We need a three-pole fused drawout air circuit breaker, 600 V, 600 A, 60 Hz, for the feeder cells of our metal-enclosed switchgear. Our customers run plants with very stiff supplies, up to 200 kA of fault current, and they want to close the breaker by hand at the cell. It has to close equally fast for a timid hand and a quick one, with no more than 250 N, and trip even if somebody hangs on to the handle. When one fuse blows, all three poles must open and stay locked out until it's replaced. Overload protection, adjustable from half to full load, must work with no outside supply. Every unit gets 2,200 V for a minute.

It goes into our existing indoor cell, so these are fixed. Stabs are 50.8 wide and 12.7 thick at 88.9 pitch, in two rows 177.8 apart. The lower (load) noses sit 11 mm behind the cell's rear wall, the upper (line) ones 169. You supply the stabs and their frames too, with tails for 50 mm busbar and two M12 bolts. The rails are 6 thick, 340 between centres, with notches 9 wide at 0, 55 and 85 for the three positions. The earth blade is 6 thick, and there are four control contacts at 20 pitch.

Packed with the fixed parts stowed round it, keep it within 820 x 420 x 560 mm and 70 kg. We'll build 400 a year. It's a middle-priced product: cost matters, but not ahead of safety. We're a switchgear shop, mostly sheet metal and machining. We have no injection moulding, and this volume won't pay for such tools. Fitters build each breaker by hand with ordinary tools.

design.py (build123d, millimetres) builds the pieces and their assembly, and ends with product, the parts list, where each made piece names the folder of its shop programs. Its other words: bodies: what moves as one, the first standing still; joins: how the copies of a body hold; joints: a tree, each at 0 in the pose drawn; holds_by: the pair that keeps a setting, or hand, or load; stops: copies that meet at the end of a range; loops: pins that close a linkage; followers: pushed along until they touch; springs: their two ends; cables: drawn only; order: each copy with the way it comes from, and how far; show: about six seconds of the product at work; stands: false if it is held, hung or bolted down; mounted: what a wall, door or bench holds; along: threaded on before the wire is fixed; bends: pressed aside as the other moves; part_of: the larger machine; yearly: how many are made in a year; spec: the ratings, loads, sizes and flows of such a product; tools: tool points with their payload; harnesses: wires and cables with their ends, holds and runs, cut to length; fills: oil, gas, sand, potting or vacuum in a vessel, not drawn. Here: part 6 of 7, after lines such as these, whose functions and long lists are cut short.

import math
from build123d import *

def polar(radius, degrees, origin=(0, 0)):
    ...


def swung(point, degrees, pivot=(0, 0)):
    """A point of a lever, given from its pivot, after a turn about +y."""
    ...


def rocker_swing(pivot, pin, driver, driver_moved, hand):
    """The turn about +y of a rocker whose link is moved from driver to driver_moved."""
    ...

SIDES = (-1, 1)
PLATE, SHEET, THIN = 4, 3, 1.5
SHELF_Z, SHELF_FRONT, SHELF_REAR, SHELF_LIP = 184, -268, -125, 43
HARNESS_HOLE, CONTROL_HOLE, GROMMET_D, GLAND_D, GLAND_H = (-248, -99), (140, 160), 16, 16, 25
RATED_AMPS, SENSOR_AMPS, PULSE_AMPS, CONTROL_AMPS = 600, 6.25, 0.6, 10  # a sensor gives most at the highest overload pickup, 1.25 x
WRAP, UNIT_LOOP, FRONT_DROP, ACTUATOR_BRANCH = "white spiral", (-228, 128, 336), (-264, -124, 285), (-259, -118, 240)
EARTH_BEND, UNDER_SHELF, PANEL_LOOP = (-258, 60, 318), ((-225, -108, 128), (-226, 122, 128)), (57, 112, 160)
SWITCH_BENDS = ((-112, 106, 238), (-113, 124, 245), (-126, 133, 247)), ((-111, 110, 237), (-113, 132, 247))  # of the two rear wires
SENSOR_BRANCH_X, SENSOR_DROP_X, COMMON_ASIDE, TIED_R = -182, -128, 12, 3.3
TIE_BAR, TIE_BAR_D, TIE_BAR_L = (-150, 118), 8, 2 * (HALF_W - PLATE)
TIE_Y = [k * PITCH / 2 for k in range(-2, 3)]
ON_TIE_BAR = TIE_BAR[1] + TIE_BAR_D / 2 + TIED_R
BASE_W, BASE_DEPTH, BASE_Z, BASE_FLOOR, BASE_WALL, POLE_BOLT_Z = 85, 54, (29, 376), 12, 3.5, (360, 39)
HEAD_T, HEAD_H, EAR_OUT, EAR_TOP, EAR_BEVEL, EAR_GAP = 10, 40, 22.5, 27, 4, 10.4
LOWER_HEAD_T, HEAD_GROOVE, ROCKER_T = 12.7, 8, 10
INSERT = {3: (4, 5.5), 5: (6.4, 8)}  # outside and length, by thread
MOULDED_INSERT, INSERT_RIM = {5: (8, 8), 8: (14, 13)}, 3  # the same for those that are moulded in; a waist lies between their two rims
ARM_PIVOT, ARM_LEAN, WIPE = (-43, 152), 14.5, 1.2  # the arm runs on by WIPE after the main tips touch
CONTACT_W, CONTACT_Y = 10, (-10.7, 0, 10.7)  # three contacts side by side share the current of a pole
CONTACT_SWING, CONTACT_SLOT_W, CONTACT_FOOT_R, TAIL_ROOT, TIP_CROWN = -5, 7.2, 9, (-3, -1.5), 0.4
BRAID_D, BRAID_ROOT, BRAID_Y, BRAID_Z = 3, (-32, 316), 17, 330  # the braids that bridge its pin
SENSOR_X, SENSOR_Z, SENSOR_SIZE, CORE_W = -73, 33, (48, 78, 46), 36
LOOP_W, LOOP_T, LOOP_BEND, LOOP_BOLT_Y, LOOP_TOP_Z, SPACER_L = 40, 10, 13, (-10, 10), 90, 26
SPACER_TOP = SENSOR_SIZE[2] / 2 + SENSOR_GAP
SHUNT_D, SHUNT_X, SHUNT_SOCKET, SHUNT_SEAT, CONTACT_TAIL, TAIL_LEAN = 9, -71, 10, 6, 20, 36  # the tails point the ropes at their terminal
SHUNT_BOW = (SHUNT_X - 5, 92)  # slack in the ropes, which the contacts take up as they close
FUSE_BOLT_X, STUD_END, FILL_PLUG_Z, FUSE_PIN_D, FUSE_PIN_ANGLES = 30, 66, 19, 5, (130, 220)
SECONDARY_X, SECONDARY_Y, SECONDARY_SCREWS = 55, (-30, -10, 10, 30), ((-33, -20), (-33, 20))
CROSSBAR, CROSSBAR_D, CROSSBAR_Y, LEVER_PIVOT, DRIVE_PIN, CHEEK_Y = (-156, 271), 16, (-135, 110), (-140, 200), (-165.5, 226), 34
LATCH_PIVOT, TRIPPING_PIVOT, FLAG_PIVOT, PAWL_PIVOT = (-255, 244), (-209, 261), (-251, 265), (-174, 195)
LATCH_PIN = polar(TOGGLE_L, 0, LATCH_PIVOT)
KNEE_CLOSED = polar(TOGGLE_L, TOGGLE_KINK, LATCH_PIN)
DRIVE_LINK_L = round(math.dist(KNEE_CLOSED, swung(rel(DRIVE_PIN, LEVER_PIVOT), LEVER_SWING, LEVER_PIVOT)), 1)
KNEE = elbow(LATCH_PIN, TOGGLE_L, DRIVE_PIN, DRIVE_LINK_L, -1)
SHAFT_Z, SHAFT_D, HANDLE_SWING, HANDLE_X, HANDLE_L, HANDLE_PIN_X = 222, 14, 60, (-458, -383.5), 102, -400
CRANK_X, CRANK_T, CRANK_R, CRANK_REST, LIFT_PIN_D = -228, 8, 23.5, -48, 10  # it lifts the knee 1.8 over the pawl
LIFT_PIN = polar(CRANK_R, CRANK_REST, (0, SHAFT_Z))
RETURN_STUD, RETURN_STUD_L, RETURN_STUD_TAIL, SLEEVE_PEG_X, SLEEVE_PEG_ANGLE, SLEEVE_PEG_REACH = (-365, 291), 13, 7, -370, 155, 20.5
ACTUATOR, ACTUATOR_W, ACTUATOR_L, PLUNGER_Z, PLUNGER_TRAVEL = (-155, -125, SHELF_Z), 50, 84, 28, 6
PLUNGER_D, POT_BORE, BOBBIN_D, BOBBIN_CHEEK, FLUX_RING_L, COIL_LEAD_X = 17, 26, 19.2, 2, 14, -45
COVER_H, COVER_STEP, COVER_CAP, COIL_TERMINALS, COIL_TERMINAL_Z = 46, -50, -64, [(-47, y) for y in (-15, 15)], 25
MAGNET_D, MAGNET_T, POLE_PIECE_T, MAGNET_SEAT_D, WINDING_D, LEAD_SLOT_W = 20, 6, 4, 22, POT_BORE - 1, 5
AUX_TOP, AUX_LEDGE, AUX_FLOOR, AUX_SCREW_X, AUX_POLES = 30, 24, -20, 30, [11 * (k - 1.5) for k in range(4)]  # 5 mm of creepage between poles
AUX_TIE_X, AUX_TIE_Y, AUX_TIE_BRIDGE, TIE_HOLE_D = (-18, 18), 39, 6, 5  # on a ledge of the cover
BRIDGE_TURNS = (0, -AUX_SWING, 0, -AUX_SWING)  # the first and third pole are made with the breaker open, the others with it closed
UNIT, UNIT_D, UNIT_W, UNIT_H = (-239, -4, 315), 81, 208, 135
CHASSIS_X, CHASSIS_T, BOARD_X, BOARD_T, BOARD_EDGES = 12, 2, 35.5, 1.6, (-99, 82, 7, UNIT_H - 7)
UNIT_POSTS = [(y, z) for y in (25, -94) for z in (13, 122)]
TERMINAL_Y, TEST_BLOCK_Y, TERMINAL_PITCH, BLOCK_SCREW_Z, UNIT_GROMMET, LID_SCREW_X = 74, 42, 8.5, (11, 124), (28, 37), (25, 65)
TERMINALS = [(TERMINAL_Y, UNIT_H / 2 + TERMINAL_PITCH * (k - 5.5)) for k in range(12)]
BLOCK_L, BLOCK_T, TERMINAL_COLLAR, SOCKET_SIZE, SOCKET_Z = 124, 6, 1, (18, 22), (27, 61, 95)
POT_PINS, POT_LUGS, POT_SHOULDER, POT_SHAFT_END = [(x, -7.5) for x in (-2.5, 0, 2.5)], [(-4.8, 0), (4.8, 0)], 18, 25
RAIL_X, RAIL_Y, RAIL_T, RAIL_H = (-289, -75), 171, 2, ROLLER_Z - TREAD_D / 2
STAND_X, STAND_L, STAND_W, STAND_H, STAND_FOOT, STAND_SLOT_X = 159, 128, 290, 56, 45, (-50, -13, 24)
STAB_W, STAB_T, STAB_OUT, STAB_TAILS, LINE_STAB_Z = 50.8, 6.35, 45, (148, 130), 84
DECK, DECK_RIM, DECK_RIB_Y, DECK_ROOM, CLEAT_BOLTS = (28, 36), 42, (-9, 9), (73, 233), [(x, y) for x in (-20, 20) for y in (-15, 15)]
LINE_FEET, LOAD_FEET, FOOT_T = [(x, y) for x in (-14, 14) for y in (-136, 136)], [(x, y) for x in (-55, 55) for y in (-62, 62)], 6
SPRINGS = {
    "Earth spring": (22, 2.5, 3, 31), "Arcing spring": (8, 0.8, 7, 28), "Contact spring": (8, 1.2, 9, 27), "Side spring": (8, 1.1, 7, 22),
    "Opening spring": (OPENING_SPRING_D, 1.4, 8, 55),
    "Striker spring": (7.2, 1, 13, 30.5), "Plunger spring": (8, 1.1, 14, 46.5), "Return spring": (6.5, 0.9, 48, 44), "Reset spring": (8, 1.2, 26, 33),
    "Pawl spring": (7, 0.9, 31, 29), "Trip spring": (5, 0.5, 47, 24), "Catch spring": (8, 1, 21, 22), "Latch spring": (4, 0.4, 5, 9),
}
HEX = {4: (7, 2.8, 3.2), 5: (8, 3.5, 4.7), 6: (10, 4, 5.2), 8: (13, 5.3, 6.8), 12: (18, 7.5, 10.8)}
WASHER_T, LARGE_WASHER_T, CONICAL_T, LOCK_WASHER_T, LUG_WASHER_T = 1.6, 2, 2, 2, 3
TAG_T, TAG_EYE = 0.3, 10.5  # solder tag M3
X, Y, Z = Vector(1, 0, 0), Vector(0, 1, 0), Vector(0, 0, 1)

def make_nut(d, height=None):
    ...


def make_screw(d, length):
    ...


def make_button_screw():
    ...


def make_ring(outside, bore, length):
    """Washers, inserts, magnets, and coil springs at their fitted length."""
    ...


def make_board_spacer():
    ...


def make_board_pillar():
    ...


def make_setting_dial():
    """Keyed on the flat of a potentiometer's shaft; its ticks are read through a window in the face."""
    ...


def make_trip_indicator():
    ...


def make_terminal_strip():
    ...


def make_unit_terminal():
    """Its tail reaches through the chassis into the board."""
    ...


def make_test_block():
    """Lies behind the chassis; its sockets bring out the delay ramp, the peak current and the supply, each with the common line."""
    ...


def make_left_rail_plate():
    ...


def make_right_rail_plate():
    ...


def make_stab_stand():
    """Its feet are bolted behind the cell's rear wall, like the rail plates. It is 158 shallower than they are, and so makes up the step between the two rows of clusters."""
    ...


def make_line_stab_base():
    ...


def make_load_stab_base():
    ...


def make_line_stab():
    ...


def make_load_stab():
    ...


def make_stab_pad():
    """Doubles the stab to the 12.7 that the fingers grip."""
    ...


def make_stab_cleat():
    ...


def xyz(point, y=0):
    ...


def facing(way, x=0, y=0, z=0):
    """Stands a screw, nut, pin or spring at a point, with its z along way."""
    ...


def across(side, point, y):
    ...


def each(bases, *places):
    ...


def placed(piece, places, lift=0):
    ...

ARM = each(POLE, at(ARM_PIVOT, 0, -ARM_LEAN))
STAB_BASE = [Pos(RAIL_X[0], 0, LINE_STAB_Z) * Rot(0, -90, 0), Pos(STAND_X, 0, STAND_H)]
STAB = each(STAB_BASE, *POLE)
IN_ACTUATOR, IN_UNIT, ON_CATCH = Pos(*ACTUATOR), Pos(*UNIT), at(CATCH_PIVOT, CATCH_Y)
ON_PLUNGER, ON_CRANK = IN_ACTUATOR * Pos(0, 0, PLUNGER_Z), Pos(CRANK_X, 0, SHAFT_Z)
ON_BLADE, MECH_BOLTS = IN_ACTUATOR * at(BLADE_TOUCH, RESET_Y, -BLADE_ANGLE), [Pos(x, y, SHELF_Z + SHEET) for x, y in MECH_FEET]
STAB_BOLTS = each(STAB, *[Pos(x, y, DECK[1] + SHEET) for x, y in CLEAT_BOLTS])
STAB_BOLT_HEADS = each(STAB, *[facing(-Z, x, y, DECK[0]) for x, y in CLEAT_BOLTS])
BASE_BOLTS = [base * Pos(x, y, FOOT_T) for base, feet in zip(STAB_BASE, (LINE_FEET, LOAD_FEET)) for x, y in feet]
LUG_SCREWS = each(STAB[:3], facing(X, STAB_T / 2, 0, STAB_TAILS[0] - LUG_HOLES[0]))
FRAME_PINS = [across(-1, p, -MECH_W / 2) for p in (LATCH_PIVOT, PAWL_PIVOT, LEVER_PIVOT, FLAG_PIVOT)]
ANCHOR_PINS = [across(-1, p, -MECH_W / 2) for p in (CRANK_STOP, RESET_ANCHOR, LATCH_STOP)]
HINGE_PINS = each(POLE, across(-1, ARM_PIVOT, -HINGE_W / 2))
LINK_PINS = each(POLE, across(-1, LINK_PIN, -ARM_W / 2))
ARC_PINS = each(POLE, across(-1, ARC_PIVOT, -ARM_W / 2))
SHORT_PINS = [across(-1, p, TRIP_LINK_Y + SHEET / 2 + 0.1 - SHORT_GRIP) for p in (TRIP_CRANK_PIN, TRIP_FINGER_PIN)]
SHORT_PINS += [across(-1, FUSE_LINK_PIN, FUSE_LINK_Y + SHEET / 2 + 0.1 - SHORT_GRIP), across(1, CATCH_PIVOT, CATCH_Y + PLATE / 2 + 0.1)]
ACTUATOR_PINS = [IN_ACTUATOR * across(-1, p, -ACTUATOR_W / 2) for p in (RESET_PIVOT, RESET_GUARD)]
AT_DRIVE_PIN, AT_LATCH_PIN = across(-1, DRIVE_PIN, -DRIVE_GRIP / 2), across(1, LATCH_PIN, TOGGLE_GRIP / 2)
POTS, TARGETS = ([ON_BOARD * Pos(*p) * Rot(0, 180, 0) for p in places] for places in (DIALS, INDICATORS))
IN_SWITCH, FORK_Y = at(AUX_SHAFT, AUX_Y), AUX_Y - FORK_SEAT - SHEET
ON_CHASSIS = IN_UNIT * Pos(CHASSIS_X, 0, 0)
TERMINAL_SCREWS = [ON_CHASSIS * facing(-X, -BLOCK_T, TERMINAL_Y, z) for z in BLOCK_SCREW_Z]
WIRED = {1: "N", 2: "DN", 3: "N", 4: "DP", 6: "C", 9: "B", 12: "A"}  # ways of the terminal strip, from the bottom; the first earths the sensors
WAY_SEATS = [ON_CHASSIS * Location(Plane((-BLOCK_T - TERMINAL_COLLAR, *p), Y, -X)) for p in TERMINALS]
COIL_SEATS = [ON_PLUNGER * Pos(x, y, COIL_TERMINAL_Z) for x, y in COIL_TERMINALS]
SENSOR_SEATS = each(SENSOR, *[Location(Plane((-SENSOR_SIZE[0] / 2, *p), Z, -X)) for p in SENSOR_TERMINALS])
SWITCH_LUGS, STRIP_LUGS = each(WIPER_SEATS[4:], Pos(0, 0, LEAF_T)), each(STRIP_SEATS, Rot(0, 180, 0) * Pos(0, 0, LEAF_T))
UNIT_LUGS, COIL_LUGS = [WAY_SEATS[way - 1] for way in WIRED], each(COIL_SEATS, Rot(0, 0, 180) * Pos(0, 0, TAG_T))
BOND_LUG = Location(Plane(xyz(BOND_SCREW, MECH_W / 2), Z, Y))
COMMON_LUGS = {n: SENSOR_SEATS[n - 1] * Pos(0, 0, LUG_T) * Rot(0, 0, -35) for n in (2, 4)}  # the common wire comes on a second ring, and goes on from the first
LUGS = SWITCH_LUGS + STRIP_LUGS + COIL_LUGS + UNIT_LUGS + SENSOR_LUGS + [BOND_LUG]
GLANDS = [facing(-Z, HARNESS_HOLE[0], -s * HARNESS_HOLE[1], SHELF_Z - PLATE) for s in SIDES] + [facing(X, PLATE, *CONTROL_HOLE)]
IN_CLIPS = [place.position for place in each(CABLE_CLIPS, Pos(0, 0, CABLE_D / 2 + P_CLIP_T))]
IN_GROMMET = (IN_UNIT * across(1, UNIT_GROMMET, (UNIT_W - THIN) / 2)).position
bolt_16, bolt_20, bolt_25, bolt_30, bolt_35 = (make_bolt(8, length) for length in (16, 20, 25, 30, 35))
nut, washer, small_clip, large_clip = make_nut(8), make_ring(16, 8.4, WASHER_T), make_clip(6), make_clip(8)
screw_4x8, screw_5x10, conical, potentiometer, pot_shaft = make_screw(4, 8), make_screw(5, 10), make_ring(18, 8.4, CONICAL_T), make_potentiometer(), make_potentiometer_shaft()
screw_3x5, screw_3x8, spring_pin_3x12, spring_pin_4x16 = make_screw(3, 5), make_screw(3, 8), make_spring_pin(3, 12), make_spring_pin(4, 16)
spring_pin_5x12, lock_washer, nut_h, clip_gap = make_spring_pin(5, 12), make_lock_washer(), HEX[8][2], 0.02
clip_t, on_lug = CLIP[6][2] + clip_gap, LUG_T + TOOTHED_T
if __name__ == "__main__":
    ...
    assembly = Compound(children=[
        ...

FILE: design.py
        *placed(make_board_spacer(), [IN_UNIT * facing(-X, BOARD_X, *p) for p in UNIT_POSTS]),  # Board spacer
        *placed(make_board_pillar(), [IN_UNIT * facing(X, BOARD_X + BOARD_T, *p) for p in UNIT_POSTS]),  # Board pillar
        *placed(make_screw(4, 35), [IN_UNIT * facing(-X, CHASSIS_X - THIN, *p) for p in UNIT_POSTS]),  # Unit face screw
        *placed(screw_4x8, [IN_UNIT * facing(X, UNIT_D, *p) for p in UNIT_POSTS]),  # Pillar screw
        *placed(potentiometer, POTS[:2]),  # Pickup potentiometer
        *placed(pot_shaft, POTS[:2]),  # Pickup shaft
        POTS[2] * potentiometer,  # Delay potentiometer-1
        POTS[2] * pot_shaft,  # Delay shaft-1
        *placed(make_setting_dial(), POTS, POT_SHOULDER),  # Setting dial

        *placed(make_trip_indicator(), TARGETS, BOARD_X - CHASSIS_X + THIN),  # Trip indicator
        *placed(make_nut(8, 4), TARGETS, BOARD_X - CHASSIS_X - CHASSIS_T - 4),  # Indicator nut
        ON_CHASSIS * make_terminal_strip(),  # Terminal strip-1
        *placed(make_unit_terminal(), WAY_SEATS),  # Unit terminal
        *placed(screw_3x5, UNIT_LUGS, on_lug),  # Unit terminal screw
        *placed(screw_3x5, [seat for way, seat in enumerate(WAY_SEATS, 1) if way not in WIRED]),  # Unit terminal screw
        *placed(make_screw(4, 12), TERMINAL_SCREWS),  # Terminal screw
        *placed(make_nut(4), TERMINAL_SCREWS, -BLOCK_T - CHASSIS_T - HEX[4][2]),  # Terminal nut
        ON_CHASSIS * make_test_block(),  # Test block-1
        *placed(screw_4x8, [ON_CHASSIS * facing(-X, 0, TEST_BLOCK_Y, z) for z in BLOCK_SCREW_Z]),  # Test block screw

        Pos(RAIL_X[0], RAIL_Y, 0) * make_left_rail_plate(),  # Left rail plate-1
        Pos(RAIL_X[0], -RAIL_Y, 0) * make_right_rail_plate(),  # Right rail plate-1
        Pos(STAND_X, 0, 0) * make_stab_stand(),  # Stab stand-1
        STAB_BASE[0] * make_line_stab_base(),  # Line stab base-1
        STAB_BASE[1] * make_load_stab_base(),  # Load stab base-1
        *placed(washer, BASE_BOLTS[:4]),  # Base washer
        *placed(make_ring(24, 8.4, LARGE_WASHER_T), BASE_BOLTS[4:]),  # Stand washer
        *placed(bolt_20, BASE_BOLTS[:4], WASHER_T),  # Base bolt
        *placed(bolt_20, BASE_BOLTS[4:], LARGE_WASHER_T),  # Base bolt
        *placed(nut, BASE_BOLTS[:4], -FOOT_T - RAIL_T - nut_h),  # Base nut
        *placed(nut, BASE_BOLTS[4:], -FOOT_T - SHEET - nut_h),  # Base nut
        *placed(make_line_stab(), STAB[:3]),  # Line stab
        *placed(make_load_stab(), STAB[3:]),  # Load stab
        *placed(make_stab_pad(), each(STAB, Pos(STAB_T, 0, 0) * Rot(0, 0, 180))),  # Stab pad
        *placed(make_stab_cleat(), each(STAB, Rot(0, 0, 0), Rot(0, 0, 180)), DECK[1]),  # Stab cleat
        *placed(bolt_25, STAB_BOLT_HEADS, WASHER_T),  # Cleat bolt
        *placed(washer, STAB_BOLTS + STAB_BOLT_HEADS),  # Cleat washer
        *placed(nut, STAB_BOLTS, WASHER_T),  # Cleat nut
        *placed(make_ring(29, 13, LUG_WASHER_T), each(LUG_SCREWS, Pos(0, 0, 0), Pos(0, 0, -STAB_T - LUG_WASHER_T))),  # Lug washer
        *placed(make_button_screw(), LUG_SCREWS, LUG_WASHER_T),  # Lug screw
        *placed(make_nut(12), LUG_SCREWS, -STAB_T - LUG_WASHER_T - HEX[12][2]),  # Lug nut
    ])


# ---------------------------------------------------------------- The product
def made(material, finish, *names, **more):
    return {name: {"folder": name.lower().replace(" ", "_"), "material": material, "finish": finish, **more} for name in names}


def bought(size, *names, **more):
    return {name: {"bought": size, **more} for name in names}


def spring_pins(size, grams, *names):
    return bought(f"slotted spring pin ISO 8752 {size}", *names, material="spring steel", finish="oiled spring steel", grams=grams)


def inserts(d, pitch, *names):
    outside, length = INSERT[d]
    return bought(f"knurled brass press-in insert for thermosets, M{d} x {length}, for a hole of {outside}", *names, material="brass", finish="brass",
                  threads=thread(False, d, pitch, [0, 0, 0], [0, 0, -length]))


def moulded_inserts(d, pitch, name):
    outside, length = MOULDED_INSERT[d]
    return bought(f"knurled and waisted brass mould-in insert, M{d} x {length}, outside {outside}", name, material="brass", finish="brass",
                  threads=thread(False, d, pitch, [0, 0, 0], [0, 0, -length]))


def potentiometers(ohms, name):
    size = f"PCB potentiometer 9 mm, {ohms} linear, M7 bush, slotted D shaft 15"
    return {**bought(size, f"{name} potentiometer", material="zinc steel", finish="zinc steel", grams=3.4), **bought(size, f"{name} shaft", material="aluminium", finish="aluminium", grams=1.1)}


def these(name, *numbers):
    return [f"{name}-{n}" for n in numbers]


def lot(name, count, k=1):
    """The k-th set of so many copies."""
    return these(name, *range(count * (k - 1) + 1, count * k + 1))


def joined(how, first, *others):
    return [[other, first, how] for other in others]


def thread(male, d, pitch, start, end):
    return [{"male": male, "d": d, "pitch": pitch, "from": start, "to": end}]


def hinge(name, on, moves, point, y=0, **more):
    return {"name": name, "type": "hinge", "on": on, "moves": moves, "at": xyz(point, y), "axis": [0, 1, 0], **more}


def along_shaft(name, on, moves, point, travel, **more):
    return {"name": name, "type": "hinge", "on": on, "moves": moves, "at": list(point), "axis": [1, 0, 0], "range": travel, **more}


def slide(name, moves, point, way, travel, **more):
    return {"name": name, "type": "slide", "on": "frame", "moves": moves, "at": point, "axis": list(way), "range": [0, travel], **more}


def pinned(first, second, point, y=0, slot=None):
    along = {} if slot is None else {"type": "slot", "along": xyz(polar(1, slot))}
    return {"between": [first, second], "at": xyz(point, y), "axis": [0, 1, 0], **along}


def put(copies, *moves):
    """A step of assembly; the moves lead from the place outward."""
    step = {"put": [copies] if isinstance(copies, str) else copies}
    if len(moves) == 1:
        return {**step, "from": list(moves[0].normalized()), "travel": moves[0].length}
    return {**step, "path": [list(move) for move in moves]} if moves else step


def group(name, *steps):
    return {"group": name, "steps": list(steps)}


def clipped(name, number, place, travel, second=None):
    """A pin pushed home, and its E-clip slid into the groove; a pin without a head takes a second clip."""
    axes = Plane(place)
    return [put(f"{name}-{number}", axes.z_dir * travel), put(these(f"{name} clip", *filter(None, (number, second))), axes.x_dir * -10)]


def washers(places):
    """The toothed washers on the ring terminals at these places."""
    return these("Terminal washer", *[LUGS.index(place) + 1 for place in places])


def cable(d, finish, *through):
    return {"d": d, "finish": finish, "through": [[body, list(point), list(way)] for body, point, way in through]}


THREE = (1, 2, 3)
# Of each pole's three contacts: body, bar, spring, moving tip and fixed tip
CONTACTS = {k: [(f"{name.lower()} contact {n}", f"{name} contact-{n}", f"{spring} spring-{n}", moving, still) for (name, spring, n), moving, still in
                zip((("Side", "Side", 2 * k - 1), ("Moving", "Contact", k), ("Side", "Side", 2 * k)), lot("Main tip", 3, k + 3), lot("Main tip", 3, k))] for k in THREE}
SETTINGS = {"overload dial": ["Pickup potentiometer-1", "Pickup shaft-1"], "instantaneous dial": ["Pickup potentiometer-2", "Pickup shaft-2"],
            "delay dial": ["Delay potentiometer-1", "Delay shaft-1"]}
YELLOW, GREY, SILVERED, BLACK = "#cfc58c zinc steel", "#b4c8da paint", "#9a9a94 silver", "#26282b plastic"
BARRIER_STRIP = "feed-through barrier strip with solder tails, 12 ways, 300 V 15 A"
ARM_UP, ARM_BACK, BLADE_UP = Plane(ARM[0]).z_dir, Plane(ARM[0]).x_dir, Plane(ON_BLADE).z_dir
# Closed, the knee stands on the pawl; tripped, the latch link swings up until the middle pole's link is back on the buffer
CRANK_CLOSED = round(math.degrees(math.asin((LIFT_PIN[1] + KNEE_CLOSED[1] - KNEE[1] - SHAFT_Z) / CRANK_R)) - CRANK_REST + 0.1, 1)
UNWOUND, CLOSED, OVERTRAVEL = {"wind up": 0, "trip free": 0}, {"handle": 0, "lost motion": CRANK_CLOSED, "wind up": 0}, 0.4
KNEE_RISE = polar(CRANK_R, CRANK_REST + CLOSED["lost motion"], (0, SHAFT_Z))[1] - LIFT_PIN[1] + KNEE[1] - DRIVE_PIN[1]
KNEE_TRIPPED = polar(DRIVE_LINK_L, 180 - math.degrees(math.asin(KNEE_RISE / DRIVE_LINK_L)), DRIVE_PIN)
TRIP_FREE = rocker_swing(LATCH_PIVOT, LATCH_PIN, KNEE, KNEE_TRIPPED, 1)
in_actuator = lambda point: swung(point, 0, ACTUATOR[::2])
on_arm = lambda x, z, y: xyz(swung((x, z), -ARM_LEAN, ARM_PIVOT), y)


def pole_steps(k):
    sides = CONTACTS[k][::2]
    return group(
        f"pole {k}",
        group(f"upper stud {k}", put(f"Upper stud-{k}"), put(f"Upper head-{k}", Z * 30), put(lot("Main tip", 3, k), -X * 20),
              group(f"arcing contact {k}", put(f"Fixed arcing contact-{k}"), put(f"Arcing tip-{k}", -X * 20)),
              put(f"@arcing contact {k}", -X * 40), *clipped("Pole pin", k, ARC_PINS[k - 1], 50, k + 6)),
        group(f"lower stud {k}", put(f"Lower stud-{k}"), put(f"Lower head-{k}", -X * 30), put(lot("Bar head washer", 2, k), X * 30), put(lot("Bar bolt", 2, k), X * 50)),
        *[group(body, put(bar), put(tip, ARM_BACK * 20)) for body, bar, _, tip, _ in sides],
        group(f"moving contact {k}", put(f"Moving contact-{k}"), put(lot("Main tip", 3, k + 3)[1], ARM_BACK * 20),
              group(f"horn {k}", put(f"Arcing horn-{k}"), put(f"Arcing tip-{k + 3}", ARM_BACK * 20)),
              put(f"@horn {k}", -ARM_BACK * 30), put(lot("Horn screw", 2, k), -ARM_BACK * 30)),
        group(f"arm {k}", put(f"Contact arm-{k}"), put([f"Spring seat-{k}", f"Spring bar-{k}"], ARM_BACK * 30), put(f"Spring spigot-{k}", ARM_BACK * 30),
              *[put(f"@{body}", ARM_UP * 170) for body, *_ in (*sides, CONTACTS[k][1])], put(f"Contact pin-{k}", -Y * 50),
              put([spring for _, _, spring, *_ in CONTACTS[k]], ARM_UP * 16, ARM_BACK * 40),  # a short slave pin holds the feet until the hinge pin drives it out
              group(f"link {k}", put(f"Operating link-{k}"), put(f"Wipe eccentric-{k}", Y * 40)),
              put(f"@link {k}", -X * 50), *clipped("Pole pin", k + 3, LINK_PINS[k - 1], 50, k + 9)),
        put(lot("Pole insert", 2, k) + lot("Small insert", 4, k)), put(f"Pole base-{k}", -X * 60),  # moulded over them
        put(f"Arcing spring-{k}", -X * 60), put(f"@upper stud {k}", -X * 140), put(f"@lower stud {k}", -X * 130),
        put(lot("Stud washer", 2, k), X * 80), put(lot("Stud lock washer", 2, k), X * 80), put(lot("Stud bolt", 2, k), X * 100),  # 8 N m: they carry no current
        put(f"Hinge bracket-{k}", -X * 60), put(lot("Hinge screw", 2, k), -X * 60), put(f"Opening spring-{k}", -X * 60),
        put(f"@arm {k}", -X * 80), *clipped("Hinge pin", k, HINGE_PINS[k - 1], 80, k + 3),
        put(f"Sensor bar-{k}", -X * 60), put(lot("Bar washer", 2, k), -X * 100), put(lot("Bar nut", 2, k), -X * 120),
        group(f"sensor {k}", put(f"Sensor core-{k}"), {"put": [f"Sensor winding-{k}"], "in_place": "wound"}, put(f"Sensor body-{k}", X * 60),
              put(lot("Sensor insert", 2, k), -X * 20), {"put": [f"Sensor potting-{k}"], "in_place": "poured"}, put(f"Sensor pad-{k}", Z * 20)),
        put(f"@sensor {k}", -X * 90), put(f"Sensor spacer-{k}", -X * 40), put(f"Shunt terminal-{k}", -X * 90),  # the terminal already hangs on the shunt ropes
        put(f"Sensor pin-{k}", Z * 16.5, -X * 60), put(lot("Shunt washer", 2, k), Z * 30), put(lot("Shunt bolt", 2, k), Z * 60), put(lot("Shunt nut", 2, k), -Z * 30))


def cluster_steps(k):
    fingers, springs = lot("Finger", 4, k), lot("Finger spring", 8, k)
    return group(f"cluster {k}", put(f"Cluster ring-{k}"), put(fingers[:2], Z * 3, X * 50), put(fingers[2:], -Z * 3, X * 50),
                 *[step for n in range(4) for step in (
                     group(f"leaves {k}.{n + 1}", put(springs[2 * n]), put(springs[2 * n + 1], Z * (10 if n < 2 else -10))), put(f"@leaves {k}.{n + 1}", X * 80))])


def fuse_steps(k):
    outward = [Vector(0, *polar(20, 90 + angle)) for angle in FUSE_PIN_ANGLES]
    return group(
        f"fuse {k}",
        group(f"rear end {k}", put(f"Fuse rear end-{k}"), put(f"Fuse rear blade-{k}", X * 20)),
        put(f"Fuse front end-{k}"), put(f"Fuse front blade-{k}", -X * 20), put(f"Striker-{k}", X * 40), put(f"Striker spring-{k}", X * 30), put(f"Striker cup-{k}", X * 40),
        put(f"Sand seal-{k}", X * 20), put(lot("Fuse ribbon", 5, k), X * 40), put(f"@rear end {k}", X * 20), put(f"Fuse barrel-{k}", X * 150),
        *[put(pin, way) for pin, way in zip(lot("Fuse pin", 2, k), outward)], put(f"Fill plug-{k}", X * 60))


def stab_steps(k, stab, up, side):
    return group(f"stab {k}", put(stab), put(f"Stab pad-{k}", side * 20), put(f"Stab cleat-{2 * k - 1}", side * 20), put(f"Stab cleat-{2 * k}", -side * 20))


def stab_base_steps(k, name, up, side):
    stabs = [step for n in THREE for step in (stab_steps(3 * k - 3 + n, f"{name} stab-{n}", up, side), put(f"@stab {3 * k - 3 + n}", up * 100))]
    return group(f"{name} stabs", put(f"{name} stab base-1"), *stabs, put(lot("Cleat washer", 12, k + 2), -up * 90), put(lot("Cleat bolt", 12, k), -up * 110),
                 put(lot("Cleat washer", 12, k), up * 120), put(lot("Cleat nut", 12, k), up * 120))


MECHANISM_STEPS = group(
    "mechanism",
    put("Mechanism frame-1"), put("Wall doubler-1", X * 20), put("Buffer plate-1", X * 20), put("Mechanism cheek-1", Y * 20), put("Buffer seat-1", Z * 60),
    put("Bite block-1", Y * 20), put("Shaft bush-1", X * 150), put("Tripping bush-1", Y * 20, Z * 60), put("Tripping bush-2", -Y * 20, Z * 60),
    group("shaft", put("Handle shaft-1"), put("Lift crank-1", X * 20), put("Lift pin-1", X * 20), put("Crank anvil-1", X * 50)), put("@shaft", X * 250),
    *[step for n in (1, 2) for step in clipped("Anchor pin", n, ANCHOR_PINS[n - 1], 110, n + 3)],
    group("latch link", put("Latch hub-1"), put("Latch link-1", -Y * 40), put("Latch link-2", Y * 40), put("Spring peg-2", Y * 40)),
    group("middle link", put("Middle link-1"), put(lot("Toggle bush", 2), Y * 20)),
    group("latch roller", put("Latch roller-1"), put(["Needle cup-1", "Needle cage-1"], -Y * 20)),
    group("drive link", put("Drive hub-1"), put("Drive link-1", -Y * 40), put("Drive link-2", Y * 40), put("Toggle bush-3", -Y * 20), put("Toggle bush-4", Y * 20)),
    group("toggle", put("@latch link"), put("@middle link", X * 40), put("@latch roller", -Y * 40), *clipped("Latch pin", 1, AT_LATCH_PIN, 60),
          put("@drive link", X * 40), *clipped("Knee pin", 1, across(1, KNEE, 0), 60), put("Lift link-1", Y * 40),
          group("breaker lever", put("Breaker lever-1"), put("Crossbar collar-1", Y * 20), put("Lever hub-2", Y * 20), put("Breaker lever-2", Y * 20)),
          put("@breaker lever", X * 50), *clipped("Drive pin", 1, AT_DRIVE_PIN, 90, 2)),
    put("@toggle", X * 150), *clipped("Frame pin", 1, FRAME_PINS[0], 110, 5), *clipped("Frame pin", 3, FRAME_PINS[2], 110, 7),
    *clipped("Anchor pin", 3, ANCHOR_PINS[2], 110, 6), put("Reset spring-1", Y * 10, Z * 110), put("Buffer-1", X * 9, Z * 60), put("Closing buffer-1", -Z * 0.5, -Y * 2, X * 130),
    group("pawl", put("Lever hub-1"), put("Pawl-1", -Y * 40), put("Spring peg-3", -Y * 30)),
    put("@pawl", -Z * 70), *clipped("Frame pin", 2, FRAME_PINS[1], 110, 6), put("Pawl spring-1", X * 20 - Z * 55),
    group("button", put("Button stem-1"), put("Trip button-1", -X * 20), put(lot("Button screw", 2), X * 20)), put("@button", Z * 70),
    group("tripping lever", put("Tripping hub-1"), put("Tripping lever-1", -Y * 40), put("Button crank-1", -Y * 30)), put("@tripping lever", Z * 70),
    group("tripping shaft", put("Tripping shaft-1"), put("Trip crank-1", Y * 20), put("Trip link-1", Y * 20), *clipped("Short pin", 1, SHORT_PINS[0], 20)),
    put("@tripping shaft", Y * 110), put("Tripping hub pin-1", Z * 60), put("Bite screw-1", -X * 30), put("Bite nut-1", -X * 10, Y * 30),
    group("flag", put("Lever hub-3"), put("Flag lever-1", Y * 30), put("Flag-1", -X * 20)), put("@flag", Z * 70), *clipped("Frame pin", 4, FRAME_PINS[3], 110, 8),
    group("box", put("Left box half-1"), put(["Box back-1", *lot("Box tab", 2)], -Y * 60), put("Right box half-1", -Y * 40), put("Return stud-1", Y * 8, -X * 30)),
    put("@box", -X * 140), put(lot("Box screw", 4), -X * 130),
    group("closing latch", put("Latch shaft-1"), put("Closing latch-1", Z * 20), put("Latch spring-1", -Y * 10)),
    group("holding pawl", put("Latch shaft-2"), put("Holding pawl-1", Z * 20), put("Latch spring-2", Y * 10)),
    group("spring operator", put("Spring arbor-1"), put("Release cam-1", -X * 30), put("Closing spring-1", X * 90), put("Latch wheel-1", X * 20),
          put("@closing latch", -Y * 30), put("@holding pawl", Y * 30)),
    put("@spring operator", -X * 140), put("Operator bracket-1", -X * 14.3, Z * 11.2, -X * 80), put(lot("Bracket screw", 2), -Z * 20),
    group("sleeve", put("Handle sleeve-1"), put("Sleeve peg-1", Vector(0, *polar(20, SLEEVE_PEG_ANGLE))), put("Handle stop pin-1", -Z * 20)),
    put("@sleeve", -X * 70), put("Driving pin-1", -Z * 60),
    put("Wheel pin-1", -Z * 60),  # while the sleeve holds the spring wound against the closing latch; in service both pins are drifted on into the box
    put("Return spring-1", -X * 7, -Y * 3.6, -X * 45))

ACTUATOR_STEPS = group(
    "actuator",
    put("Actuator base-1"), put("Actuator frame-1", Z * 20), put("Actuator peg-1", Y * 10, X * 30),
    group("coil", put("Actuator bobbin-1"), {"put": ["Actuator coil-1"], "in_place": "wound"}),
    group("plunger", put("Plunger-1"), put("Plunger rod-1", X * 20)),
    group("pot", put("Actuator pot-1"), put("Magnet sleeve-1", X * 80), put("Holding magnet-1", X * 80), put("Pole piece-1", X * 80), put("@coil", X * 70),
          put("Flux ring-1", X * 20), put("Plunger spring-1", X * 70), put("@plunger", X * 70)),
    put("@pot", -X * 150), put(lot("Pot screw", 2), X * 40),
    group("reset lever", put("Reset hub-1"), put("Reset lever-1", -Y * 30), put("Reset lever-2", Y * 30), put("Blade seat-1", BLADE_UP * 20),
          put("Reset blade-1", BLADE_UP * 20), put(lot("Blade screw", 2), BLADE_UP * 20)),
    put("@reset lever", X * 40), put("Plunger pin-1", Y * 40), *[step for n in (1, 2) for step in clipped("Actuator pin", n, ACTUATOR_PINS[n - 1], 60, n + 2)],
    group("cover", put("Actuator cover-1"), put(lot("Coil insert", 2), Z * 20)), put("@cover", -X * 110), put("Cover screw-1", -X * 30))

SWITCH_STEPS = group(
    "auxiliary switch",
    put("Auxiliary case-1"), put(lot("Wiper insert", 8), Z * 20), put(lot("Switch insert", 2), -Z * 20),
    group("rotor", put("Auxiliary rotor-1"), *[put(f"Auxiliary bridge-{n}", Vector(xyz(swung((30, 0), turn)))) for n, turn in enumerate(BRIDGE_TURNS, 1)]),
    put("@rotor", Z * 50), put("Rotor stud-1", Y * 20), put("Auxiliary shaft-1", -Y * 20),
    put(lot("Auxiliary wiper", 8), Z * 50), put(washers(SWITCH_LUGS), Z * 20), put(lot("Wiper screw", 8), Z * 20),
    put("Auxiliary cover-1", Z * 20), put(lot("Auxiliary cover screw", 2), Z * 20),
    put("Auxiliary fork-1", -Y * 20), put("Fork washer-1", -Y * 20), put("Fork screw-1", -Y * 20))

UNIT_STEPS = group(
    "trip unit",
    put("Unit housing-1"), put("Unit foot-1", -Z * 20), put("Unit grommet-1", Y * 20), put(lot("Board pillar", 4), -X * 90), put(lot("Pillar screw", 4), X * 20),
    group("board", put("Trip board-1"), *[put(pair, -X * 20) for pair in SETTINGS.values()], put(lot("Setting dial", 3), -X * 20)),
    group("chassis", put("Unit chassis-1"), put("Unit face-1", -X * 40), put(["Terminal strip-1", *lot("Unit terminal", len(TERMINALS))], -X * 40), put("Test block-1", X * 40),
          put(lot("Trip indicator", 2) + lot("Terminal screw", 2) + lot("Test block screw", 2), -X * 50),
          put(lot("Indicator nut", 2) + lot("Terminal nut", 2), X * 40), put(lot("Board spacer", 4), X * 40), put("@board", X * 40)),
    put("@chassis", -X * 60), put(lot("Unit face screw", 4), -X * 50), put("Unit lid-1", Z * 30), put(lot("Lid screw", 2), -Y * 20), put(lot("Lid screw", 2, 2), Y * 20))


# ---------------------------------------------------------------- Wiring
def ring(copy, place, **more):
    """An insulated crimp ring terminal, under the screw of a terminal."""
    axes = Plane(place)
    return {"on": copy, "by": "ring M3", "at": list(axes.origin), "out": list(axes.x_dir), "row": list(axes.z_dir), **more}


def wire_end(copy, by, point, way, **more):
    return {"on": copy, "by": by, "at": list(point), "out": list(way), **more}


def hold(point, way, **more):
    return {"at": list(point), "along": list(way), **more}


def in_clip(n, way):
    return hold(IN_CLIPS[n - 1], way, by=f"Cable clip-{n}", after=f"Cable clip-{n}")


def in_gland(n, **more):
    return hold((GLANDS[n - 1] * Pos(0, 0, GLAND_H / 2)).position, Plane(GLANDS[n - 1]).z_dir, by=f"Cable gland-{n}", **more)


def run(*via, **more):
    """Ends and holds by name, the free length from one to the next, and the points that the fitter leads it through."""
    return {"via": [list(step) if isinstance(step, tuple) else step for step in via], **more}


def dressed(*via):
    return run(*via, dressed=True)


def trip_harness():
    """Sensors, actuator and earth to the trip unit's terminal strip."""
    drop = lambda start, length, end, y: dressed(start, length, (SENSOR_DROP_X, y, ON_TIE_BAR), end)
    return {
        "name": "Trip", "after": "Solder tag-2",
        "ends": {**{f"way {way}": ring(f"Unit terminal-{way}", place, after="Housing nut-2") for way, place in zip(WIRED, UNIT_LUGS)},
                 **{f"coil {n}": ring(f"Solder tag-{n}", place) for n, place in enumerate(COIL_LUGS, 1)},
                 **{f"sensor {n}": ring(f"Sensor insert-{n}", place) for n, place in enumerate(SENSOR_SEATS, 1)},
                 **{f"common {n}": ring(f"Sensor insert-{n}", place) for n, place in COMMON_LUGS.items()},
                 "earth": ring("Mechanism cheek-1", BOND_LUG)},
        "holds": {"fan": hold(IN_GROMMET - Y * 3, Y), "earth branch": hold(IN_CLIPS[0] + Y * 18, -Y), "left clip": in_clip(1, -Y), "right clip": in_clip(2, -Y),
                  "actuator branch": hold(ACTUATOR_BRANCH, (0.25, 0.35, -1)), "gland": in_gland(1),
                  "sensor branch": hold((SENSOR_BRANCH_X, SENSOR_SEATS[0].position.Y, ON_TIE_BAR), X),
                  **{f"tie {n}": hold((TIE_BAR[0], y, ON_TIE_BAR), Y, tie="Tie bar-1") for n, y in enumerate(TIE_Y, 1)}},
        "runs": [
            *[dressed(f"way {way}", length, "fan") for way, length in zip(WIRED, (37, 34, 33, 34, 44, 64, 88))],
            run("fan", 110, UNIT_LOOP, "earth branch", 18, "left clip", 145, "right clip", 110, FRONT_DROP, "actuator branch", 78, "gland", 100, UNDER_SHELF[0], "sensor branch", cover=WRAP),
            dressed("earth branch", 50, EARTH_BEND, "earth"), dressed("actuator branch", 54, "coil 1"), dressed("actuator branch", 49, "coil 2"),
            run("sensor branch", 52, "tie 1", 45, "tie 2", 45, "tie 3", 45, "tie 4", 45, "tie 5"),
            *[drop(start, length, f"sensor {n}", SENSOR_SEATS[n - 1].position.Y)
              for n, (start, length) in enumerate((("sensor branch", 108), ("tie 2", 81), ("tie 2", 81), ("tie 4", 81), ("tie 4", 81), ("tie 5", 94)), 1)],
            *[drop(f"tie {n - 1}", 88, f"common {n}", place.position.Y - COMMON_ASIDE) for n, place in COMMON_LUGS.items()]],
        "wires": [
            *[[net, f"{start}.1", f"{end}.1", f"AWG16 600 V {colour}", SENSOR_AMPS] for net, start, end, colour in (
                ("A", "way 12", "sensor 5", "brown"), ("B", "way 9", "sensor 3", "orange"), ("C", "way 6", "sensor 1", "yellow"),
                ("N", "way 3", "common 2", "white"), ("N", "sensor 2", "common 4", "white"), ("N", "sensor 4", "sensor 6", "white"))],
            ["+24V", "way 4.1", "coil 1.1", "AWG18 600 V red", PULSE_AMPS], ["DN", "way 2.1", "coil 2.1", "AWG18 600 V black", PULSE_AMPS],
            ["N>PE", "way 1.1", "earth.1", "AWG16 600 V green-yellow"]]}


def coil_leads():
    """The actuator coil's own leads, sealed into its cover and soldered to its two terminals."""
    above = lambda z: (ON_PLUNGER * Pos(COIL_LEAD_X, 0, z)).position
    return {
        "name": "Coil leads", "after": "Cover screw-1",
        "ends": {"winding": wire_end("Actuator coil-1", "lead", above(WINDING_D / 2), Z, row=list(Y), pitch=1.2),
                 **{f"tag {n}": wire_end(f"Solder tag-{n}", "solder", (seat * Pos(TAG_EYE, 0, TAG_T)).position, (0, -s, 1), after="Solder tag-2")
                    for n, (s, seat) in enumerate(zip(SIDES, COIL_SEATS), 1)}},
        "holds": {"seal": hold(above(COVER_H / 2 - 1), Z, by="glue", on="Actuator cover-1")},
        "runs": [run("winding", 10, "seal"), run("seal", 23, "tag 1"), run("seal", 23, "tag 2")],
        "wires": [["+24V", "winding.1", "tag 1.1", "AWG24 PTFE red", PULSE_AMPS], ["DN", "winding.2", "tag 2.1", "AWG24 PTFE black", PULSE_AMPS]]}


def control_harness():
    """The auxiliary switch's break pole (52b) and make pole (52a) to the four secondary strips."""
    return {
        "name": "Control", "after": "Auxiliary wiper-8",
        "ends": {**{f"switch {n}": ring(f"Auxiliary wiper-{n + 4}", place) for n, place in enumerate(SWITCH_LUGS, 1)},
                 **{f"strip {n}": ring(f"Secondary strip-{n}", place, after="Secondary strip-4") for n, place in enumerate(STRIP_LUGS, 1)}},
        "holds": {**{tie: hold((IN_SWITCH * Pos(x, AUX_TIE_Y, AUX_TOP + SHEET + TIED_R)).position, -X, tie="Auxiliary cover-1", after="Auxiliary cover screw-2")
                     for tie, x in zip(("front tie", "rear tie"), AUX_TIE_X)},
                  "switch branch": hold((HARNESS_HOLE[0], -HARNESS_HOLE[1], SHELF_Z + 18), -Z), "shelf gland": in_gland(2, after="Switch screw-2"),
                  "front clip": in_clip(3, X), "rear clip": in_clip(4, X), "panel gland": in_gland(3, after="Frame nut-4"), "panel clip": in_clip(5, -Y),
                  **{f"branch {n}": hold((IN_CLIPS[4].X, SECONDARY_Y[n - 1] + 14, IN_CLIPS[4].Z), -Y) for n in (2, 3)}},
        "runs": [
            dressed("switch 1", 57, "switch branch"), dressed("switch 3", 58, "switch branch"),
            dressed("switch 2", 70, *SWITCH_BENDS[0], "rear tie"), dressed("switch 4", 63, *SWITCH_BENDS[1], "rear tie"),
            run("rear tie", 36.5, "front tie", 95, "switch branch", cover="ties"),
            run("switch branch", 35, "shelf gland", 140, UNDER_SHELF[1], "front clip", 85.5, "rear clip", 93.5, "panel gland", 135, PANEL_LOOP, "panel clip", cover=WRAP),
            run("panel clip", 32, "branch 3", 20, "branch 2", cover="ties"),
            dressed("branch 2", 49, "strip 1"), dressed("branch 2", 32, "strip 2"), dressed("branch 3", 32, "strip 3"), dressed("panel clip", 43, "strip 4")],
        "wires": [[net, f"switch {n}.1", f"strip {n}.1", "AWG14 600 V grey", CONTROL_AMPS] for n, net in enumerate(("52b-1", "52b-2", "52a-1", "52a-2"), 1)]}


def shunt_ropes(k, pole):
    """One rope from the fork of each moving contact to a socket of the shunt terminal, hard-soldered at both ends."""
    ropes = [(n, bar, pole + y) for n, ((_, bar, *_), y) in enumerate(zip(CONTACTS[k], CONTACT_Y), 1)]
    fork, tail = swung((0, SHUNT_SOCKET - CONTACT_TAIL), TAIL_LEAN, TAIL_ROOT), xyz(swung((0, -1), TAIL_LEAN - ARM_LEAN))
    terminal, mouth = f"Shunt terminal-{k}", SENSOR_Z + SPACER_TOP + LOOP_T
    return {
        "name": f"Shunt {k}", "after": terminal,
        "ends": {**{f"contact {n}": wire_end(bar, "solder", on_arm(*fork, y), tail) for n, bar, y in ropes},
                 **{f"terminal {n}": wire_end(terminal, "solder", (SHUNT_X, y, mouth - SHUNT_SEAT), Z) for n, _, y in ropes}},
        "holds": {f"socket {n}": hold((SHUNT_X, y, mouth - 2), -Z, by=terminal) for n, _, y in ropes},
        "runs": [run(f"contact {n}", 81, xyz(SHUNT_BOW, y), f"socket {n}", 3, f"terminal {n}") for n, _, y in ropes],
        "cables": [{"kind": "flex rope 35 mm2, bare, copper-brown", "d": SHUNT_D, "from": f"contact {n}", "to": f"terminal {n}", "amps": RATED_AMPS / len(ropes)} for n, _, _ in ropes]}

def arcing_braids(k, pole):
    """They take the arc's current past the pin of the fixed arcing contact, hard-soldered at both ends."""
    braids = list(enumerate(SIDES, 1))
    return {
        "name": f"Braids {k}", "after": f"Pole pin clip-{k}",
        "ends": {**{f"contact {n}": wire_end(f"Fixed arcing contact-{k}", "solder", xyz(BRAID_ROOT, pole + s * ROCKER_T / 2), s * Y) for n, s in braids},
                 **{f"head {n}": wire_end(f"Upper head-{k}", "solder", (-BASE_FLOOR - HEAD_T, pole + s * BRAID_Y, BRAID_Z), -X) for n, s in braids}},
        "runs": [run(f"contact {n}", 28, f"head {n}") for n, _ in braids],
        "cables": [{"kind": "flex rope 4 mm2, bare, copper-brown", "d": BRAID_D, "from": f"contact {n}", "to": f"head {n}"} for n, _ in braids]}


product = {
    "name": "Fused drawout air circuit breaker, 600 V, 600 A",
    "yearly": 400,
    "part_of": "metal-enclosed low-voltage switchgear",
    "pieces": {
        **made("mild steel S235", YELLOW, "Panel", "Lifting plate", "Shelf", "Left side plate", "Right side plate", "Roller bar", "Rail hook", "Catch lever", "Catch pad",
               "Bolt guide", "Catch bracket", "Bite block", "Fuse yoke", "Left box half", "Right box half", "Box tab", "Box back", "Flag lever", "Button stem",
               "Trip bar", "Trip finger", "Trip lever", "Trip link", "Trip crank", "Button crank", "Actuator base", "Actuator frame", "Reset lever", "Blade seat", "Reset hub",
               "Auxiliary fork", "Unit chassis", "Contact arm", "Operator bracket", "Nut strip"),
        **made("mild steel S235", "#a9bd8a zinc steel", "Fuse tray"),
        **made("mild steel S235", "zinc steel", "Stab stand", "Earth spacer", "Splitter plate", "Actuator pot", "Pole piece", "Flux ring", "Plunger"),
        **made("mild steel S235", "#5d6f7c paint", "Unit saddle", "Unit platform"),
        **made("structural steel S355", YELLOW, "Handle sleeve", "Lever hub", "Tripping hub", "Tripping shaft", "Latch link", "Drive link",
               "Spring arbor", "Latch shaft", "Mechanism frame", "Mechanism cheek", "Wall doubler", "Buffer plate", "Buffer seat"),
        **made("structural steel S355", "#2a2f33 paint", "Face plate"),
        **made("structural steel S355", "#8296a6 zinc steel", "Breaker lever", "Crossbar collar"),
        **made("case-hardening steel 16MnCr5", YELLOW, "Pawl", "Tripping lever", "Closing latch", "Latch wheel", "Release cam", "Holding pawl"),
        **made("case-hardening steel 16MnCr5", "blackened steel", "Latch roller", "Latch pin"),
        **made("alloy steel 42CrMo4", "blackened steel", "Handle shaft", "Lift crank", "Lift pin", "Crank anvil", "Knee pin", "Drive pin"),
        **made("alloy steel 42CrMo4", YELLOW, "Latch hub", "Middle link", "Drive hub"),
        **made("alloy steel 42CrMo4", "#b39b6e zinc steel", "Crossbar"),
        **made("steel C45", "#b39b6e zinc steel", "Frame pin", "Anchor pin", "Roller axle", "Levering pin", "Catch bolt"),
        **made("free-cutting steel 11SMnPb30", "#a39c86 zinc steel", "Roller", "Short pin", "Yoke pin", "Actuator pin", "Trip bar stud", "Floating stud", "Yoke stud",
               "Sleeve peg", "Yoke spacer", "Earth pin", "Board spacer", "Board pillar", "Auxiliary shaft", "Rotor stud"),
        **made("mild steel S235", "#a39c86 zinc steel", "Spring peg", "Bracket peg", "Short peg", "Actuator peg", "Return stud", set=True),
        **made("stainless steel 304", "stainless steel", "Spring seat", "Spring bar", "Hinge bracket"),
        **made("stainless steel 303", "stainless steel", "Hinge pin", "Pole pin", "Contact pin", "Spring spigot", "Striker", "Plunger rod"),
        **made("steel DC01", GREY, "Left rail plate", "Right rail plate", "Unit housing", "Unit foot", "Unit lid"),
        **made("steel DC01", "#2a2f33 paint", "Front plate"),
        **made("aluminium 5052-H32", "#0c0e12 paint", "Unit face"),
        **made("aluminium 5052-H32", "#109a78 paint", "Flag"),
        **made("aluminium 6061-T6", "#dcdccd paint", "Trip button"),
        **made("aluminium A356", "#85888a aluminium", "Cluster ring"),
        **made("aluminium 5052-H32", "#d8d8cc aluminium", "Setting dial"),
        **made("copper ETP", SILVERED, "Upper stud", "Upper head", "Lower stud", "Lower head", "Fixed arcing contact", "Moving contact", "Side contact", "Arcing horn", "Sensor bar",
               "Sensor spacer", "Shunt terminal", "Finger", "Fuse front end", "Fuse rear end", "Fuse front blade", "Fuse rear blade", "Line stab", "Load stab", "Stab pad", "Stab cleat",
               "Earth bracket", "Earth finger", "Auxiliary bridge"),
        **made("silver contact AgNi", "silver", "Main tip"),
        **made("tungsten-copper contact", "#8c8478 metal", "Arcing tip"),
        **made("fine silver", "silver", "Fuse ribbon"),
        **made("brass C360", "brass", "Striker cup", "Magnet sleeve", "Wipe eccentric"),
        **made("phosphor bronze", "bronze", "Lift link"),
        **made("phosphor bronze", SILVERED, "Secondary strip", "Auxiliary wiper", flexible=True),
        **made("stainless spring steel 301", "#8e8c84 stainless steel", "Finger spring", flexible=True),
        **made("stainless spring steel 301", "stainless steel", "Reset blade", flexible=True),
        **made("rubber NBR", "black rubber", "Buffer"),
        **made("rubber PU", "black rubber", "Closing buffer"),
        **made("silicone", "#b5523c rubber", "Sand seal"),
        **made("foam", "#b5523c rubber", "Sensor pad"),
        **made("spring steel", "zinc steel", *SPRINGS),
        **made("spring steel", "blackened steel", "Closing spring"),  # chrome-silicon wire, shot peened
        **made("BMC", BLACK, "Pole base", "Line stab base", "Load stab base", "Secondary block", "Operating link", "Auxiliary case"),
        **made("BMC", "#35383a plastic", "Arc chute"),
        **made("aluminium A356", "#3a4048 paint", "Handle"),
        **made("PA12", BLACK, "Actuator cover"),
        **made("PA6", "white plastic", "Actuator bobbin"),
        **made("phenolic laminate", "#5a3c2c plastic", "Fuse paddle", "Auxiliary rotor"),
        **made("phenolic laminate", BLACK, "Auxiliary cover"),
        **made("GPO-3 laminate", "#b0625e plastic", "Fuse support"),
        **made("GPO-3 laminate", "#cc3c44 plastic", "Fuse link"),
        **made("GPO-3 laminate", "#d8d4c8 plastic", "Chute vent"),
        **made("GPO-3 laminate", BLACK, "Phase barrier"),
        **made("filament-wound GRP", "#ece6d6 plastic", "Fuse barrel"),
        **made("grain-oriented electrical steel", "steel", "Sensor core"),
        **made("copper winding", "copper", "Sensor winding", "Actuator coil"),
        **made("cast epoxy", "#d03424 plastic", "Sensor body", "Sensor potting"),
        **made("FR4", "green plastic", "Trip board"),
        **made("mild steel S235", YELLOW, "Tie bar", "Front screen", "Catch hood", "Screen spacer"),
        **bought("ISO4017 M6x12", "Saddle bolt"),
        **bought("ISO4017 M6x16", "Mechanism bolt"),
        **bought("ISO4017 M8x16", "Lifting plate bolt", "Pole bolt", "Earth bolt"),
        **bought("ISO4017 M8x20", "Frame bolt", "Base bolt"),
        **bought("ISO4017 M8x25", "Stud bolt", "Cleat bolt"),
        **bought("ISO4017 M8x30", "Support bolt"),
        **bought("ISO4017 M8x35", "Rear fuse bolt", "Bar bolt"),
        **bought("ISO4017 M8x40", "Front fuse bolt"),
        **bought("ISO4017 M8x50", "Shunt bolt"),
        **bought("button head screw ISO 7380 M12 x 35", "Lug screw", material="steel", finish="zinc steel", threads=thread(True, 12, 1.75, [0, 0, 0], [0, 0, -35])),
        **bought("slotted set screw ISO 4766 M8 x 8", "Fill plug", material="brass", finish="#8a6a52 brass", threads=thread(True, 8, 1.25, [0, 0, 0], [0, 0, -8])),
        **bought("ISO7045 M3x5", "Unit terminal screw", "Bonding screw", "Blade screw"),
        **bought("ISO7045 M3x6", "Strip screw", "Wiper screw", "Coil terminal screw", "Sensor terminal screw"),
        **bought("ISO7045 M3x8", "Pot screw", "Secondary block screw"),
        **bought("TAPPING 2.9x6.5", "Lid screw"),
        **bought("TAPPING 2.9x9.5", "Auxiliary cover screw"),
        **bought("ISO7045 M4x6", "Bracket screw", "Panel clip screw"),
        **bought("ISO7045 M4x8", "Fork screw", "Pillar screw", "Test block screw", "Clip screw", "Catch screw", "Actuator screw"),
        **bought("ISO7045 M4x8", "Cover screw", finish="blackened steel"),
        **bought("ISO7045 M4x12", "Button screw", "Terminal screw"),
        **bought("TAPPING 3.5x13", "Vent screw"),
        **bought("ISO7045 M4x35", "Unit face screw"),
        **bought("ISO7045 M5x10", "Hinge screw", "Face screw", "Box screw"),
        **bought("ISO7045 M5x12", "Switch screw", "Housing screw"),
        **bought("ISO7045 M5x16", "Horn screw", "Paddle screw", "Screen screw"),
        **bought("shoulder screw 6 x 16, M5, ISO 7379, 12.9", "Cluster screw", material="steel", finish="blackened steel", grams=7.3, threads=thread(True, 5, 0.8, [0, 0, -2.4], [0, 0, -9.5])),
        **bought("ISO4017 M5x120", "Chute screw"),
        **bought("ISO7045 M6x10", "Yoke stop"),
        **bought("ISO4032 M4", "Terminal nut", "Bite nut"),
        **bought("ISO4032 M5", "Housing nut"),
        **bought("ISO4032 M6", "Yoke stop nut"),
        **bought("ISO7040 M6", "Mechanism nut"),
        **bought("ISO7040 M8", "Earth pin nut"),
        **bought("ISO4032 M8", "Lifting plate nut", "Frame nut", "Earth nut", "Bar nut", "Shunt nut", "Front fuse nut", "Support nut", "Base nut", "Cleat nut"),
        **bought("ISO4032 M12", "Lug nut"),
        **bought("ISO7089 M5", "Chute washer"),
        **bought("spring lock washer M8, DIN 127 B, 8.1 x 14.8 x 2", "Stud lock washer", "Fuse lock washer", material="spring steel", finish="zinc steel", grams=1.7),
        **bought("ISO7089 M8", "Pole washer", "Stud washer", "Bar head washer", "Rear fuse washer", "Support washer", "Base washer", "Cleat washer"),
        **bought("conical spring washer DIN 6796 M8, 18 x 2, pressed flat", "Bar washer", "Shunt washer", "Front fuse washer", material="spring steel", finish="zinc steel", grams=3.1),
        **bought("ISO4035 M8x0.75", "Indicator nut"),
        **bought("large washer ISO7093 M4, 12 x 1", "Fork washer", material="steel", finish="zinc steel"),
        **bought("large washer ISO7093 M8, 24 x 2", "Stand washer", material="steel", finish="zinc steel"),
        **bought("conical spring washer DIN 6796 M12, 29 x 3, pressed flat", "Lug washer", material="spring steel", finish="zinc steel", grams=12.3),
        **bought("DIN6799 5", "Pole pin clip", "Hinge pin clip", "Yoke pin clip", "Anchor pin clip", "Short pin clip", "Actuator pin clip"),
        **bought("DIN6799 6", "Frame pin clip", "Knee pin clip", "Drive pin clip"),
        **bought("DIN6799 4", "Latch pin clip"),
        **bought("ISO4026 M4x20", "Bite screw"),
        **bought("ISO4026 M5x6", "Collar screw"),
        **spring_pins("3 x 12, heavy duty, 6.32 kN", 0.393, "Tripping hub pin", "Barrier pin"),
        **spring_pins("3 x 16, heavy duty, 6.32 kN", 0.527, "Plunger pin"),
        **spring_pins("4 x 16, heavy duty, 11.24 kN", 0.933, "Sensor pin", "Earth dowel"),
        **spring_pins("5 x 12, heavy duty, 17.54 kN", 1.08, "Mechanism dowel", "Fuse pin"),
        **spring_pins("5 x 20, heavy duty, 17.54 kN", 1.82, "Driving pin"),
        **spring_pins("5 x 24, heavy duty, 17.54 kN", 2.193, "Handle pin", "Handle stop pin"),
        **spring_pins("5 x 36, heavy duty, 17.54 kN", 3.3, "Wheel pin"),
        **moulded_inserts(8, 1.25, "Pole insert"),
        **moulded_inserts(5, 0.8, "Small insert"),
        **inserts(5, 0.8, "Switch insert"),
        **inserts(3, 0.5, "Strip insert", "Wiper insert", "Sensor insert"),
        **bought("INSERT M3x6", "Coil insert"),
        **bought("MAGNET 20x6", "Holding magnet"),
        **bought("GLAND M16", "Cable gland", finish=BLACK),
        **bought("rubber grommet for a 16 mm hole, 16 x 12, 1.5 mm panel", "Unit grommet", material="rubber", finish="black rubber", grams=1.38, flexible=True),
        **bought("flanged composite bush 14 x 16 x 12, flange 22", "Shaft bush", material="steel", finish="tin", grams=5.5),
        **bought("flanged composite bush 8 x 10 x 5.5, flange 15", "Tripping bush", material="steel", finish="tin", grams=1.9),
        **bought("wrapped composite bush 8 x 10 x 8", "Toggle bush", material="mild steel strip with sintered bronze and PTFE lining", finish="tin-plated steel", grams=1.7),
        **bought("drawn cup needle bearing HK0509, 5 x 9 x 9", "Needle cup", material="case-hardened sheet steel", finish="bright steel", grams=1.1),
        **bought("drawn cup needle bearing HK0509, 5 x 9 x 9", "Needle cage", material="bearing steel 100Cr6 needles in a steel cage", finish="bright steel", grams=0.9),
        **bought("toothed lock washer M3, DIN 6798 A, 3.2 x 6 x 0.4, pressed flat", "Terminal washer", material="spring steel", finish="zinc steel", grams=0.06),
        **bought("solder tag M3, straight", "Solder tag", material="brass, tinned", finish="tin", grams=0.105),
        **bought("nylon P-clip 10 mm, 10 wide, M4, black", "Cable clip", material="pa6", finish="black plastic", grams=0.85, flexible=True),
        **potentiometers("10k", "Pickup"),
        **potentiometers("2M2", "Delay"),
        **bought("pop-out trip indicator with solder pins, M8 x 0.75, 24 V 0.1 A pulse", "Trip indicator", material="PA6", finish="#6a4a50 plastic", grams=4,
                 threads=thread(True, 8, 0.75, [0, 0, -1], [0, 0, -18])),
        **bought(BARRIER_STRIP, "Terminal strip", material="bakelite", finish=BLACK, grams=26),
        **bought(BARRIER_STRIP, "Unit terminal", material="brass, tinned", finish="tin", grams=1.1, threads=thread(False, 3, 0.5, [0, 0, 0], [0, 0, -BLOCK_T])),
        **bought("test socket block with solder tails, 3 sockets of 2 ways, 300 V 15 A", "Test block", material="bakelite", finish="#4a2c24 plastic", grams=40,
                 threads=[hole for z in BLOCK_SCREW_Z for hole in thread(False, 4, 0.7, [CHASSIS_T, TEST_BLOCK_Y, z], [CHASSIS_T + BLOCK_T, TEST_BLOCK_Y, z])]),
    },
    # The closing, latch and opening springs are listed with the body at one of their ends
    # Cluster fingers and earth finger give way to the cell's stabs and blade, but stand with the frame
    "bodies": {
        "frame": ["Panel-1"],
        **{f"roller {n}": [f"Roller-{n}"] for n in (1, 2, 3, 4)},
        "handle": ["Handle-1", "Handle pin-1", "Handle sleeve-1", "Handle stop pin-1", "Sleeve peg-1"],
        "spring arbor": ["Spring arbor-1", "Release cam-1", "Driving pin-1"],
        "lift crank": ["Handle shaft-1", "Latch wheel-1", "Wheel pin-1", "Closing spring-1", "Lift crank-1", "Lift pin-1", "Crank anvil-1"],
        "closing latch": ["Latch shaft-1", "Closing latch-1", "Latch spring-1"],
        "holding pawl": ["Latch shaft-2", "Holding pawl-1", "Latch spring-2"],
        "lift link": ["Lift link-1"],
        "latch link": ["Latch hub-1", *lot("Latch link", 2), "Spring peg-2", "Latch pin-1", "Latch pin clip-1"],
        "latch roller": ["Latch roller-1", "Needle cup-1", "Needle cage-1"],
        "middle link": ["Middle link-1", *lot("Toggle bush", 2)],
        "drive link": ["Drive hub-1", *lot("Drive link", 2), *lot("Toggle bush", 2, 2), "Knee pin-1", "Knee pin clip-1"],
        "breaker lever": ["Lever hub-2", *lot("Breaker lever", 2), "Drive pin-1", *lot("Drive pin clip", 2), "Crossbar-1", "Crossbar collar-1", "Collar screw-1"],
        "pawl": ["Lever hub-1", "Pawl-1", "Spring peg-3"],
        "flag": ["Lever hub-3", "Flag lever-1", "Flag-1"],
